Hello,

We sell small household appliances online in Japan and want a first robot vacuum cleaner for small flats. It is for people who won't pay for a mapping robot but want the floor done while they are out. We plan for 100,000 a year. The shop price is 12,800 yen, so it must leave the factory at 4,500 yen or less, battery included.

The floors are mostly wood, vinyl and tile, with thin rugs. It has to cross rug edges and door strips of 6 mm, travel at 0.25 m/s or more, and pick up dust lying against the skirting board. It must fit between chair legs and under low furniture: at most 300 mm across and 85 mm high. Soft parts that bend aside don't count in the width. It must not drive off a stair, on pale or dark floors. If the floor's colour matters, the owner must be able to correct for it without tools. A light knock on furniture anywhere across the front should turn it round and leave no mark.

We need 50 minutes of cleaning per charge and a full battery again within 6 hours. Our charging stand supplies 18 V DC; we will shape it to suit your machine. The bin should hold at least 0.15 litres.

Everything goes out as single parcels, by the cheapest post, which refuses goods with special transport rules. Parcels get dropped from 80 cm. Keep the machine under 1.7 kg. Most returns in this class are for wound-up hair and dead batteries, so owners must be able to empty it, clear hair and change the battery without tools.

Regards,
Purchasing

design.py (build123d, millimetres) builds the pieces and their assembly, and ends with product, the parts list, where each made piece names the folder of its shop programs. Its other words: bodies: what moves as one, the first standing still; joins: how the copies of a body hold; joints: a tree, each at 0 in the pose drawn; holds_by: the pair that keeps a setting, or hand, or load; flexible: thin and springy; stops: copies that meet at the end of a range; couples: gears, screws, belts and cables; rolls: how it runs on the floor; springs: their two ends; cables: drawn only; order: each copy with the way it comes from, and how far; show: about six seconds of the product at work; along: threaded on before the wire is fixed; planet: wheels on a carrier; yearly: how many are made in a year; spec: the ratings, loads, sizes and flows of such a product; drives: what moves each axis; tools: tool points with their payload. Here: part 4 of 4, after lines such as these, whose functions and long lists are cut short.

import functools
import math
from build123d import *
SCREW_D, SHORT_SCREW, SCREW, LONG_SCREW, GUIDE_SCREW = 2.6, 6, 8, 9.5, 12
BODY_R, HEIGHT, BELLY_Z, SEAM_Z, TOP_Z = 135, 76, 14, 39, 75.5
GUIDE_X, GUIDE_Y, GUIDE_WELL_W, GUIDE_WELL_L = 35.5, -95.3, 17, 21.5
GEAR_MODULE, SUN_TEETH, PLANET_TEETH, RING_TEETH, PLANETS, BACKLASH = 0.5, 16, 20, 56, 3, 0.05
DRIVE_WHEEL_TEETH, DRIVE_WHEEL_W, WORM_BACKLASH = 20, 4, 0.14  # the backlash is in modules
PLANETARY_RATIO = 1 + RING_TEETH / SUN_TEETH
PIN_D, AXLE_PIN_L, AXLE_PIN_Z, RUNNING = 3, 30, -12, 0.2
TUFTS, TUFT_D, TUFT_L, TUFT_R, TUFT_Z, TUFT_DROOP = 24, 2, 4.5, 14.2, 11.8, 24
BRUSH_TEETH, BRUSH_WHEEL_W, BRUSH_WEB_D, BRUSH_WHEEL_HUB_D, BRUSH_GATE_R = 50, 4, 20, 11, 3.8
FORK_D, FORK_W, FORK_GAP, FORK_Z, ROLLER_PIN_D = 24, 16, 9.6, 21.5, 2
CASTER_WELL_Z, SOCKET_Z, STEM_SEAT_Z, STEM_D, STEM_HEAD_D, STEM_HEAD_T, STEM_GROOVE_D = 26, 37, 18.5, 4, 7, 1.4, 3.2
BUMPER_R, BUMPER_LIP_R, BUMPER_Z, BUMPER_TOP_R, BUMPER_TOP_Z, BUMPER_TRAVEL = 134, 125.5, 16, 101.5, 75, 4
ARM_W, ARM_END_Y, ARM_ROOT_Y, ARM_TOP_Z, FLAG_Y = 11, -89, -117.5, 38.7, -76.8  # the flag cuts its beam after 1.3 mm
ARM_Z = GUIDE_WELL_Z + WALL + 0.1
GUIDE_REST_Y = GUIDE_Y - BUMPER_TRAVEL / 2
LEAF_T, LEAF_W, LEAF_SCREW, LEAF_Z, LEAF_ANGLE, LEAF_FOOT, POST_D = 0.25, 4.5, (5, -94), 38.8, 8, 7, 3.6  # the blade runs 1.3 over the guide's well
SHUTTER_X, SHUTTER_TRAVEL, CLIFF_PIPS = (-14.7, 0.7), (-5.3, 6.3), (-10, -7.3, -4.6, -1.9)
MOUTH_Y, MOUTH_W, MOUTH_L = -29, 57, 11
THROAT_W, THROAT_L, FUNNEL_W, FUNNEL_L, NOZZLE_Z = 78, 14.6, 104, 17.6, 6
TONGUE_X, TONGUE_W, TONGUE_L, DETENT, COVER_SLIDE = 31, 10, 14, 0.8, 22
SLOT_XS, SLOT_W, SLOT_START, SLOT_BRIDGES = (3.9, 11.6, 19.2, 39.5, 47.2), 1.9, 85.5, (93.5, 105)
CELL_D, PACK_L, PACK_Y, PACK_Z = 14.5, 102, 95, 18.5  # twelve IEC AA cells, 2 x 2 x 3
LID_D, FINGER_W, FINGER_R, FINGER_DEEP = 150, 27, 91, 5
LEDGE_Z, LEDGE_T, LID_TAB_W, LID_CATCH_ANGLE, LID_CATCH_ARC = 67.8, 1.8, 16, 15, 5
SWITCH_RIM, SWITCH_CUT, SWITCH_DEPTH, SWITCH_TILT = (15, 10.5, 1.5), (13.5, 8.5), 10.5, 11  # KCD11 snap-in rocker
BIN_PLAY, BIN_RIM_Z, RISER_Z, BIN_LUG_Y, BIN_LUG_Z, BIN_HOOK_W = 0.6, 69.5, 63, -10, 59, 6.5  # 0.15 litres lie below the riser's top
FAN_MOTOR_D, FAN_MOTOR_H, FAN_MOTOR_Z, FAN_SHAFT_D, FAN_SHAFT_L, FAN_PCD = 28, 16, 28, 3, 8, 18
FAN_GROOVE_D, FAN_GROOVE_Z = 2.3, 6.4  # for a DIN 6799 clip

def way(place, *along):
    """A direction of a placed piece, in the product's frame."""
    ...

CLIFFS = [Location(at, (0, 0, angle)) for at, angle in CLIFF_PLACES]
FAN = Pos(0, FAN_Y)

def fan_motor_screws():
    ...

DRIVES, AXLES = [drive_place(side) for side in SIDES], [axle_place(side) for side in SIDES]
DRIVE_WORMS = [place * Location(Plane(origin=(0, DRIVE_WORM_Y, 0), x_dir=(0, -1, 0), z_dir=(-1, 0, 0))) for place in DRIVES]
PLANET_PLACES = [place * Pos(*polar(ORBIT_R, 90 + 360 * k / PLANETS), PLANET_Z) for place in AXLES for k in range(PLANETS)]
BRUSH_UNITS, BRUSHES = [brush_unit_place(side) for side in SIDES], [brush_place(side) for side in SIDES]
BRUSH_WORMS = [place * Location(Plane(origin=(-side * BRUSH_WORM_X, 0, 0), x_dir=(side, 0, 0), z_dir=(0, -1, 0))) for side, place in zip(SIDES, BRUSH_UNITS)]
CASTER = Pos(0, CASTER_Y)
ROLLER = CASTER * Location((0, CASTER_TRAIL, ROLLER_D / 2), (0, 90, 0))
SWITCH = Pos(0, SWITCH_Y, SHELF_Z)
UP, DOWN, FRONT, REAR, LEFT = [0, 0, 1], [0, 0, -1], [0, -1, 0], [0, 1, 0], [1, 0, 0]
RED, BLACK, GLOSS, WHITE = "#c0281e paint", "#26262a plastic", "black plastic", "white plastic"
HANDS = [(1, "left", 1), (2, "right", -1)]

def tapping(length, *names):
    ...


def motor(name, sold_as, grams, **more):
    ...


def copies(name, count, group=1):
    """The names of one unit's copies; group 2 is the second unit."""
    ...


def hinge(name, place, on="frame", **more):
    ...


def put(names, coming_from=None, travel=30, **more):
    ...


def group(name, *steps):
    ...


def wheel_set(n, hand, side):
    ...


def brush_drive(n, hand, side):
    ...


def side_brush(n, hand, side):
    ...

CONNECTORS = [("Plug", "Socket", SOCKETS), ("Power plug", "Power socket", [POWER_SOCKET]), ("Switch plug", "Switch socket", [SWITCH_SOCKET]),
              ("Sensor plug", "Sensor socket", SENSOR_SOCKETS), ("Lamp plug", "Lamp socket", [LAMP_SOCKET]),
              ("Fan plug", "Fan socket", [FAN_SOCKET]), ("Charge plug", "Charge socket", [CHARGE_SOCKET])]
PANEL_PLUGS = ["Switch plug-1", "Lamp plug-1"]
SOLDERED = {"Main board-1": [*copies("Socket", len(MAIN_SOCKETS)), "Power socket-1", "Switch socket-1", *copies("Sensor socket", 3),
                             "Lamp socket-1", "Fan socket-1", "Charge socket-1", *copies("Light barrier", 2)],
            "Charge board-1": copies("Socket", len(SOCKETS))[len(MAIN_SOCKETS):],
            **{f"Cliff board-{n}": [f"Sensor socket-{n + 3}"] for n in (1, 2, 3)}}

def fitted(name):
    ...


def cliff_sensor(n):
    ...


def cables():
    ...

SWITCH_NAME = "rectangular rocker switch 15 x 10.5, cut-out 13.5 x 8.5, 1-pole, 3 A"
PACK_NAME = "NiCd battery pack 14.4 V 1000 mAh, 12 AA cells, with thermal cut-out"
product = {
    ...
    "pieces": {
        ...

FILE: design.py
        **motor("Brush motor", "DC motor 130 frame, 12 V 1 W, 8000 rpm, long knurled shaft", 17),
        **motor("Fan motor", "brushless fan motor 28 x 16 with driver, 14.4 V 8 W, 10000 rpm, flatted and grooved shaft", 36,
                threads=[{"male": False, "d": 2, "pitch": 0.4, "from": [x, y, 0], "to": [x, y, -3.5]} for x, y in fan_motor_screws()]),
        "Battery pack": {"bought": PACK_NAME, "material": "steel", "finish": BLACK, "grams": 290},
        "Battery terminal": {"bought": PACK_NAME, "material": "nickel", "finish": "nickel", "grams": 0.2},
        "Switch housing": {"bought": SWITCH_NAME, "material": "PA6", "finish": GLOSS, "grams": 1.6},
        "Switch rocker": {"bought": SWITCH_NAME, "material": "PA6", "finish": GLOSS, "grams": 0.3},
        "Red lamp": {"bought": "LED 5", "finish": "red plastic"},
        "Green lamp": {"bought": "LED 5", "finish": "green plastic"},
        "Light barrier": {"bought": "slotted light barrier ITR9608-F", "material": "PC", "finish": GLOSS, "grams": 0.7},

        **{name: {"bought": f"JST {sold_as}", "material": "PA6", "finish": WHITE, "grams": 0.15}
           for name, sold_as in (("Socket", "B2B-PH-K header"), ("Plug", "PHR-2 crimp housing"), ("Power socket", "B2B-XH-A header"), ("Power plug", "XHP-2 crimp housing"),
                                 ("Sensor socket", "B3B-PH-K header"), ("Sensor plug", "PHR-3 crimp housing"), ("Lamp socket", "B4B-PH-K header"), ("Lamp plug", "PHR-4 crimp housing"),
                                 ("Switch socket", "B3B-XH-A header"), ("Switch plug", "XHP-3 crimp housing"),
                                 ("Fan socket", "B2B-ZR header, ZH series"), ("Fan plug", "ZHR-2 crimp housing"),
                                 ("Charge socket", "B3B-ZR header, ZH series"), ("Charge plug", "ZHR-3 crimp housing"))},
        "Tuft": {"bought": "tuft of nylon bristle 0.25 x 64", "material": "PA6", "finish": GLOSS, "flexible": True, "grams": 0.04},
        "Axle pin": {"bought": f"ISO2338 {PIN_D}x{AXLE_PIN_L}"},
        "Roller pin": {"bought": f"steel pin {ROLLER_PIN_D} x {FORK_W}, knurled at one end", "material": "steel", "finish": "steel", "grams": 0.4},
        "Stem clip": {"bought": f"DIN6799 {STEM_GROOVE_D}"},
        "Impeller clip": {"bought": f"DIN6799 {FAN_GROOVE_D}"},
        "Shaft screw": {"bought": f"washer-head tapping screw {SCREW_D} x {SCREW}, collar 7", "material": "steel", "finish": "blackened steel", "grams": 0.7,
                        "threads": [{"male": True, "d": SCREW_D, "pitch": -1.17, "from": [0, 0, 0], "to": [0, 0, -SCREW]}]},
        "Motor screw": {"bought": "ISO7045 M2x4"},  # bought with a locking patch on the thread
        **tapping(SHORT_SCREW, "Contact"), **tapping(LONG_SCREW, "Shell", "Brush", "Gearbox", "Fan"), **tapping(GUIDE_SCREW, "Guide"),
        **tapping(SCREW, "Bumper", "Spring", "Hub", "Cover", "Cliff", "Main board", "Charge board", "Charge"),
    },
    "bodies": {
        "frame": ["Chassis-1"],
        "bumper": ["Bumper top-1", "Bumper bottom-1", "Bumper strip-1", *copies("Bumper screw", 3), *copies("Bumper guide", 2), *copies("Guide screw", 2)],
        **{f"{hand} wheel": [f"{name}-{n}" for name in ("Carrier", "Axle pin", "Wheel hub", "Tyre", "Hub screw")] for n, hand, _ in HANDS},
        **{f"{hand} sun": [f"Sun wheel-{n}", f"Planet washer-{n}"] for n, hand, _ in HANDS},
        **{name.lower().replace("-", " "): [name] for name in copies("Planet", 2 * PLANETS)},
        **{f"{hand} drive rotor": [f"Drive motor shaft-{n}", f"Drive worm-{n}"] for n, hand, _ in HANDS},
        **{f"{hand} brush": [*(f"Brush {name}-{n}" for name in ("shaft", "wheel", "hub", "retainer")), f"Shaft screw-{n}", *copies("Tuft", TUFTS, n)]
           for n, hand, _ in HANDS},
        **{f"{hand} brush rotor": [f"Brush motor shaft-{n}", f"Brush worm-{n}"] for n, hand, _ in HANDS},
        "fan": ["Fan motor shaft-1", "Impeller-1", "Impeller clip-1"],
        "caster": ["Caster fork-1", "Caster stem-1", "Stem clip-1", "Roller pin-1"],
        "roller": ["Caster roller-1"],
        **{f"shutter {n}": [f"Cliff shutter-{n}", f"Shutter pad-{n}"] for n in (1, 2, 3)},
        "rocker": ["Switch rocker-1"],
    },
    "joins": [
        ["Top cover-1", "Top shell-1", "snap"], ["Control panel-1", "Top shell-1", "snap"], ["Switch housing-1", "Control panel-1", "snap"],
        ["Red lamp-1", "Control panel-1", "glue"], ["Green lamp-1", "Control panel-1", "glue"],
        ["Battery cover-1", "Chassis-1", "snap"], ["Inlet frame-1", "Chassis-1", "snap"], ["Inlet lip-1", "Inlet frame-1", "glue"],
        ["Bin lid-1", "Dust bin-1", "snap"], ["Filter cloth-1", "Filter frame-1", "glue"],
        ["Mouth seal-1", "Chassis-1", "glue"], ["Fan seal-1", "Fan cover-1", "glue"], ["Fan cover-1", "Fan housing-1", "press"],
        ["Impeller-1", "Fan motor shaft-1", "press"], ["Impeller clip-1", "Fan motor shaft-1", "snap"],
        ["Caster stem-1", "Caster fork-1", "press"], ["Roller pin-1", "Caster fork-1", "press"], ["Stem clip-1", "Caster stem-1", "snap"],
        *[[f"{a}-{n}", f"{b}-{n}", how] for n in (1, 2) for a, b, how in (
            ("Drive worm", "Drive motor shaft", "press"), ("Brush worm", "Brush motor shaft", "press"),
            ("Brush wheel", "Brush shaft", "press"), ("Brush retainer", "Brush shaft", "snap"))],
        *[[f"Tyre-{n}", f"Wheel hub-{n}", "press"] for n in (1, 2)],  # stretched by 2% over the rim and its bead
        *[[name, "Battery pack-1", "weld"] for name in copies("Battery terminal", 2)],
        *[[name, f"Brush hub-{n}", "press"] for n in (1, 2) for name in copies("Tuft", TUFTS, n)],  # folded round a wire anchor that bites into the hole
        *[[name, board_name, "solder"] for board_name, names in SOLDERED.items() for name in names],
        *[[f"{plug_name}-{k + 1}", f"{socket_name}-{k + 1}", "press"] for plug_name, socket_name, places in CONNECTORS for k in range(len(places))],
        *[[f"Shutter pad-{n}", f"Cliff shutter-{n}", "glue"] for n in (1, 2, 3)],
    ],
    "joints": [
        *[hinge(f"{hand} {name}", DRIVES[n - 1]) for n, hand, _ in HANDS for name in ("wheel", "sun")],
        *[{**hinge(f"planet {k + 1}", place, f"{HANDS[k // PLANETS][1]} wheel"), "axis": LEFT} for k, place in enumerate(PLANET_PLACES)],
        *[hinge(f"{hand} drive rotor", DRIVE_WORMS[n - 1]) for n, hand, _ in HANDS],
        *[hinge(f"{hand} brush", BRUSH_UNITS[n - 1]) for n, hand, _ in HANDS],
        *[hinge(f"{hand} brush rotor", BRUSH_WORMS[n - 1]) for n, hand, _ in HANDS],
        hinge("fan", FAN * Pos(Z=FAN_MOTOR_Z)), hinge("caster", CASTER * Pos(Z=CASTER_WELL_Z)), hinge("roller", ROLLER, "caster"),
        {"name": "bumper", "type": "slide", "on": "frame", "moves": "bumper", "at": [0, GUIDE_REST_Y, ARM_Z], "axis": REAR, "range": [0, BUMPER_TRAVEL]},
        *[{"name": f"shutter {k + 1}", "type": "slide", "on": "frame", "moves": f"shutter {k + 1}", "at": list(place.position), "axis": way(place, 1, 0, 0),
           "range": list(SHUTTER_TRAVEL), "holds_by": [f"Shutter pad-{k + 1}", f"Cliff hood-{k + 1}"]} for k, place in enumerate(CLIFFS)],
        hinge("rocker", SWITCH * Pos(Z=SWITCH_RIM[2] / 2) * Rot(X=-90), range=[0, 2 * SWITCH_TILT], holds_by=["Switch rocker-1", "Switch housing-1"]),
    ],
    "stops": [
        *[{"joint": "bumper", "at": end, "between": [stop, "Chassis-1"]} for end, stop in ((0, "Bumper guide-1"), (BUMPER_TRAVEL, "Bumper bottom-1"))],
        *[{"joint": f"shutter {n}", "at": end, "between": [f"Cliff shutter-{n}", stop]} for n in (1, 2, 3) for end, stop in zip(SHUTTER_TRAVEL, ("Chassis-1", f"Cliff hood-{n}"))],
    ],
    "couples": [
        *[{"follows": f"planet {k + 1}", "drive": f"{HANDS[k // PLANETS][1]} wheel", "ratio": -RING_TEETH / PLANET_TEETH, "planet": True,
           "between": [f"Planet-{k + 1}", f"Outer shell {HANDS[k // PLANETS][1]}-1"]} for k in range(2 * PLANETS)],
        *[{"follows": f"{hand} sun", "drive": f"{hand} wheel", "ratio": PLANETARY_RATIO, "planet": True, "between": [f"Sun wheel-{n}", f"Planet-{PLANETS * n}"]} for n, hand, _ in HANDS],
        *[{"follows": f"{hand} drive rotor", "drive": f"{hand} sun", "ratio": -DRIVE_WHEEL_TEETH, "between": [f"Drive worm-{n}", f"Sun wheel-{n}"]} for n, hand, _ in HANDS],
        *[{"follows": f"{hand} brush rotor", "drive": f"{hand} brush", "ratio": -side * BRUSH_TEETH, "between": [f"Brush worm-{n}", f"Brush wheel-{n}"]} for n, hand, side in HANDS],
    ],
    # Wheels: 2.3 mN m (8.3 at the current limit) x 90 x 0.45. Brushes: 1.2 mN m (4.8 stalled) x 50 x 0.43.
    "drives": [
        *[{"joint": f"{hand} wheel", "by": [f"Drive motor-{n}", f"Drive motor shaft-{n}"], "rated": 0.08, "peak": 0.33, "speed": 540} for n, hand, _ in HANDS],
        *[{"joint": f"{hand} brush", "by": [f"Brush motor-{n}", f"Brush motor shaft-{n}"], "rated": 0.02, "peak": 0.09, "speed": 960} for n, hand, _ in HANDS],
        {"joint": "fan", "by": ["Fan motor-1", "Fan motor shaft-1"], "rated": 0.005, "peak": 0.008, "speed": 60000},
    ],
    "rolls": {"along": FRONT, "wheels": [["left wheel", "Tyre-1"], ["right wheel", "Tyre-2"], ["roller", "Caster roller-1"]]},
    "springs": [{"copy": f"Bumper spring {hand}-1", "from": ["frame", [side * LEAF_SCREW[0], LEAF_SCREW[1], LEAF_Z]],
                 "to": ["bumper", [side * GUIDE_X, ARM_END_Y, LEAF_Z - 2 - LEAF_W / 2]]} for _, hand, side in HANDS],
    # Rails: BAT, 14.4 V from the pack through a 2 A resettable fuse and the rocker switch, which cuts every drive; 0.9 A running, 3 A at a stall, on 3 A plugs.
    #        CHARGE, 18 V from the stand through the plates and the charge board, which holds it to 0.28 A, then through two AO3401A that the controller
    #        switches; it ends the charge when the pack's voltage falls, or after 6 hours, and keeps the motors still while the stand is there.
    #        5 V, by an LP2950 from BAT behind the switch or from CHARGE, 0.1 A at most. On a low pack the controller stops the drives, switches all
    #        emitters off and sleeps between beeps: 0.4 mA, so the last tenth of the pack lasts ten days.
    # The controller pulses the 12 V motors at about 80%. After reversing it starts forward at 0.13 m/s at most, until the caster has swung round.
    # Drive motors: a DRV8870 bridge each, limited to 0.8 A, red and black pair. The worms hold the wheels: no brakes, no encoders.
    # Brush motors: one AO3400A switch for both, 0.08 A each, 0.5 A stalled, a pair each. A shunt tells the controller of a stall, and each motor
    # has a 0.2 A resettable fuse. Fan: an AO3400A switch, 0.55 A, a pair.
    # Plugs on the main board: the four brushed motors have 2-way PH; the fan has a 2-way ZH and the charge board's lead a 3-way ZH, both good for 1 A;
    # the battery has a 2-way XH and the switch a 3-way XH.
    # Cliff sensors: 5 V pulsed by an AO3401A, an analogue input and ground, three wires each. The controller reads each lit and dark; where the
    # two are alike, as over a drop or in full sun, it backs off. Bumper: two light barriers on the main board, lit by the same pulses.
    # Lamps: an output of the controller each, a pair each in one 4-way plug. In the stand the green one blinks, and stays lit when the pack is full.
    "cables": cables(),
    "tools": [{"on": "Dust bin-1", "at": [0, MOUTH_Y, RISER_Z], "payload_kg": 0.1}],
    "order": [
        put("Chassis-1"),
        group("caster", put("Caster fork-1"), put("Caster stem-1", DOWN), put("Caster roller-1", DOWN), put("Roller pin-1", LEFT)),
        put("@caster", DOWN, 40), put("Stem clip-1", path=[[-6, 0, 0], [0, 0, 40]]),
        group("inlet", put("Inlet frame-1"), put("Inlet lip-1", REAR)), put("@inlet", DOWN), put("Mouth seal-1", UP, 60),
        *[step for n in (1, 2, 3) for step in cliff_sensor(n)],
        put(copies("Battery contact", 2), UP), put(copies("Contact screw", 2), UP), put(copies("Charge contact", 2), UP, 50), put(copies("Charge screw", 2), UP, 50),
        put(["Bumper spring left-1", "Bumper spring right-1"], UP, 50), put(copies("Spring screw", 2), UP, 50),
        *fitted("Charge board-1"), put(copies("Charge board screw", 2), UP, 60),
        group("fan", put("Fan housing-1"), put(["Fan motor-1", "Fan motor shaft-1"], DOWN), put(copies("Motor screw", 3), UP), put("Impeller-1", UP),
              put("Impeller clip-1", path=[[-5, 0, 0], [0, 0, 30]]), put("Fan cover-1", UP), put("Fan seal-1", UP)),
        put("@fan", UP, 70), put(copies("Fan screw", 2), UP, 50),
        *[step for hand in HANDS for step in brush_drive(*hand) + wheel_set(*hand)],
        *fitted("Main board-1"), put(copies("Main board screw", 4), UP),
        put([plug for name, _, places in CONNECTORS for plug in copies(name, len(places)) if plug not in PANEL_PLUGS], UP),
        put("Top shell-1", UP, 60), put(copies("Shell screw", 6), DOWN, 45),
        group("panel", put("Control panel-1"), put(["Red lamp-1", "Green lamp-1"], DOWN, 40), put(["Switch housing-1", "Switch rocker-1"], UP)),
        put(PANEL_PLUGS, UP), put("@panel", UP),  # one hand holds the panel, the other plugs its leads in through the hatch
        group("bumper", put("Bumper bottom-1"), put("Bumper strip-1", UP), put("Bumper top-1", UP), put(copies("Bumper screw", 3), DOWN, 40)),
        put("@bumper", FRONT, 120), put(copies("Bumper guide", 2), DOWN), put(copies("Guide screw", 2), DOWN, 40),
        group("filter", put("Filter frame-1"), put("Filter cloth-1", UP)),
        group("bin", put("Dust bin-1"), put("@filter", UP), put("Bin lid-1", UP)), put("@bin", UP, 70),
        put("Top cover-1", turn={"at": [0, -LID_D / 2, LEDGE_Z], "axis": LEFT, "angle": 6}, path=[[0, 3, 0.4], [0, 0, 20]]),
        put(["Battery pack-1", *copies("Battery terminal", 2)], DOWN, 70), put("Battery cover-1", path=[[0, COVER_SLIDE, 0], [0, 0, -30]]),
        *[step for hand in HANDS for step in side_brush(*hand)],
    ],
    "show": [
        {"move": {"rocker": 2 * SWITCH_TILT}, "seconds": 0.4},
        {"light": True, "seconds": 0.3},
        {"move": {"roll": 400, "left brush": -1440, "right brush": 1440, "fan": -3600}, "seconds": 2, "steady": True},
        {"move": {"roll": 404, "bumper": BUMPER_TRAVEL, "left brush": -1620, "right brush": 1620, "fan": -4000}, "seconds": 0.3, "steady": True},
        {"move": {"roll": 300, "bumper": 0, "caster": 180, "left brush": -2340, "right brush": 2340, "fan": -5800}, "seconds": 1, "steady": True},
        {"move": {"roll": 700, "caster": 360, "left brush": -3780, "right brush": 3780, "fan": -9400}, "seconds": 2, "steady": True},
    ],
    "spec": {"size": [None, None, HEIGHT], "grams": 1500, "volts": 14.4, "watts": 13, "run_hours": 0.83,
             "flows": [{"of": "air", "bar": 0.003, "in": [0, MOUTH_Y, NOZZLE_Z + 2], "out": [SLOT_XS[0], PACK_Y + 25, PACK_Z + 3], "bore": SLOT_W}]},
}
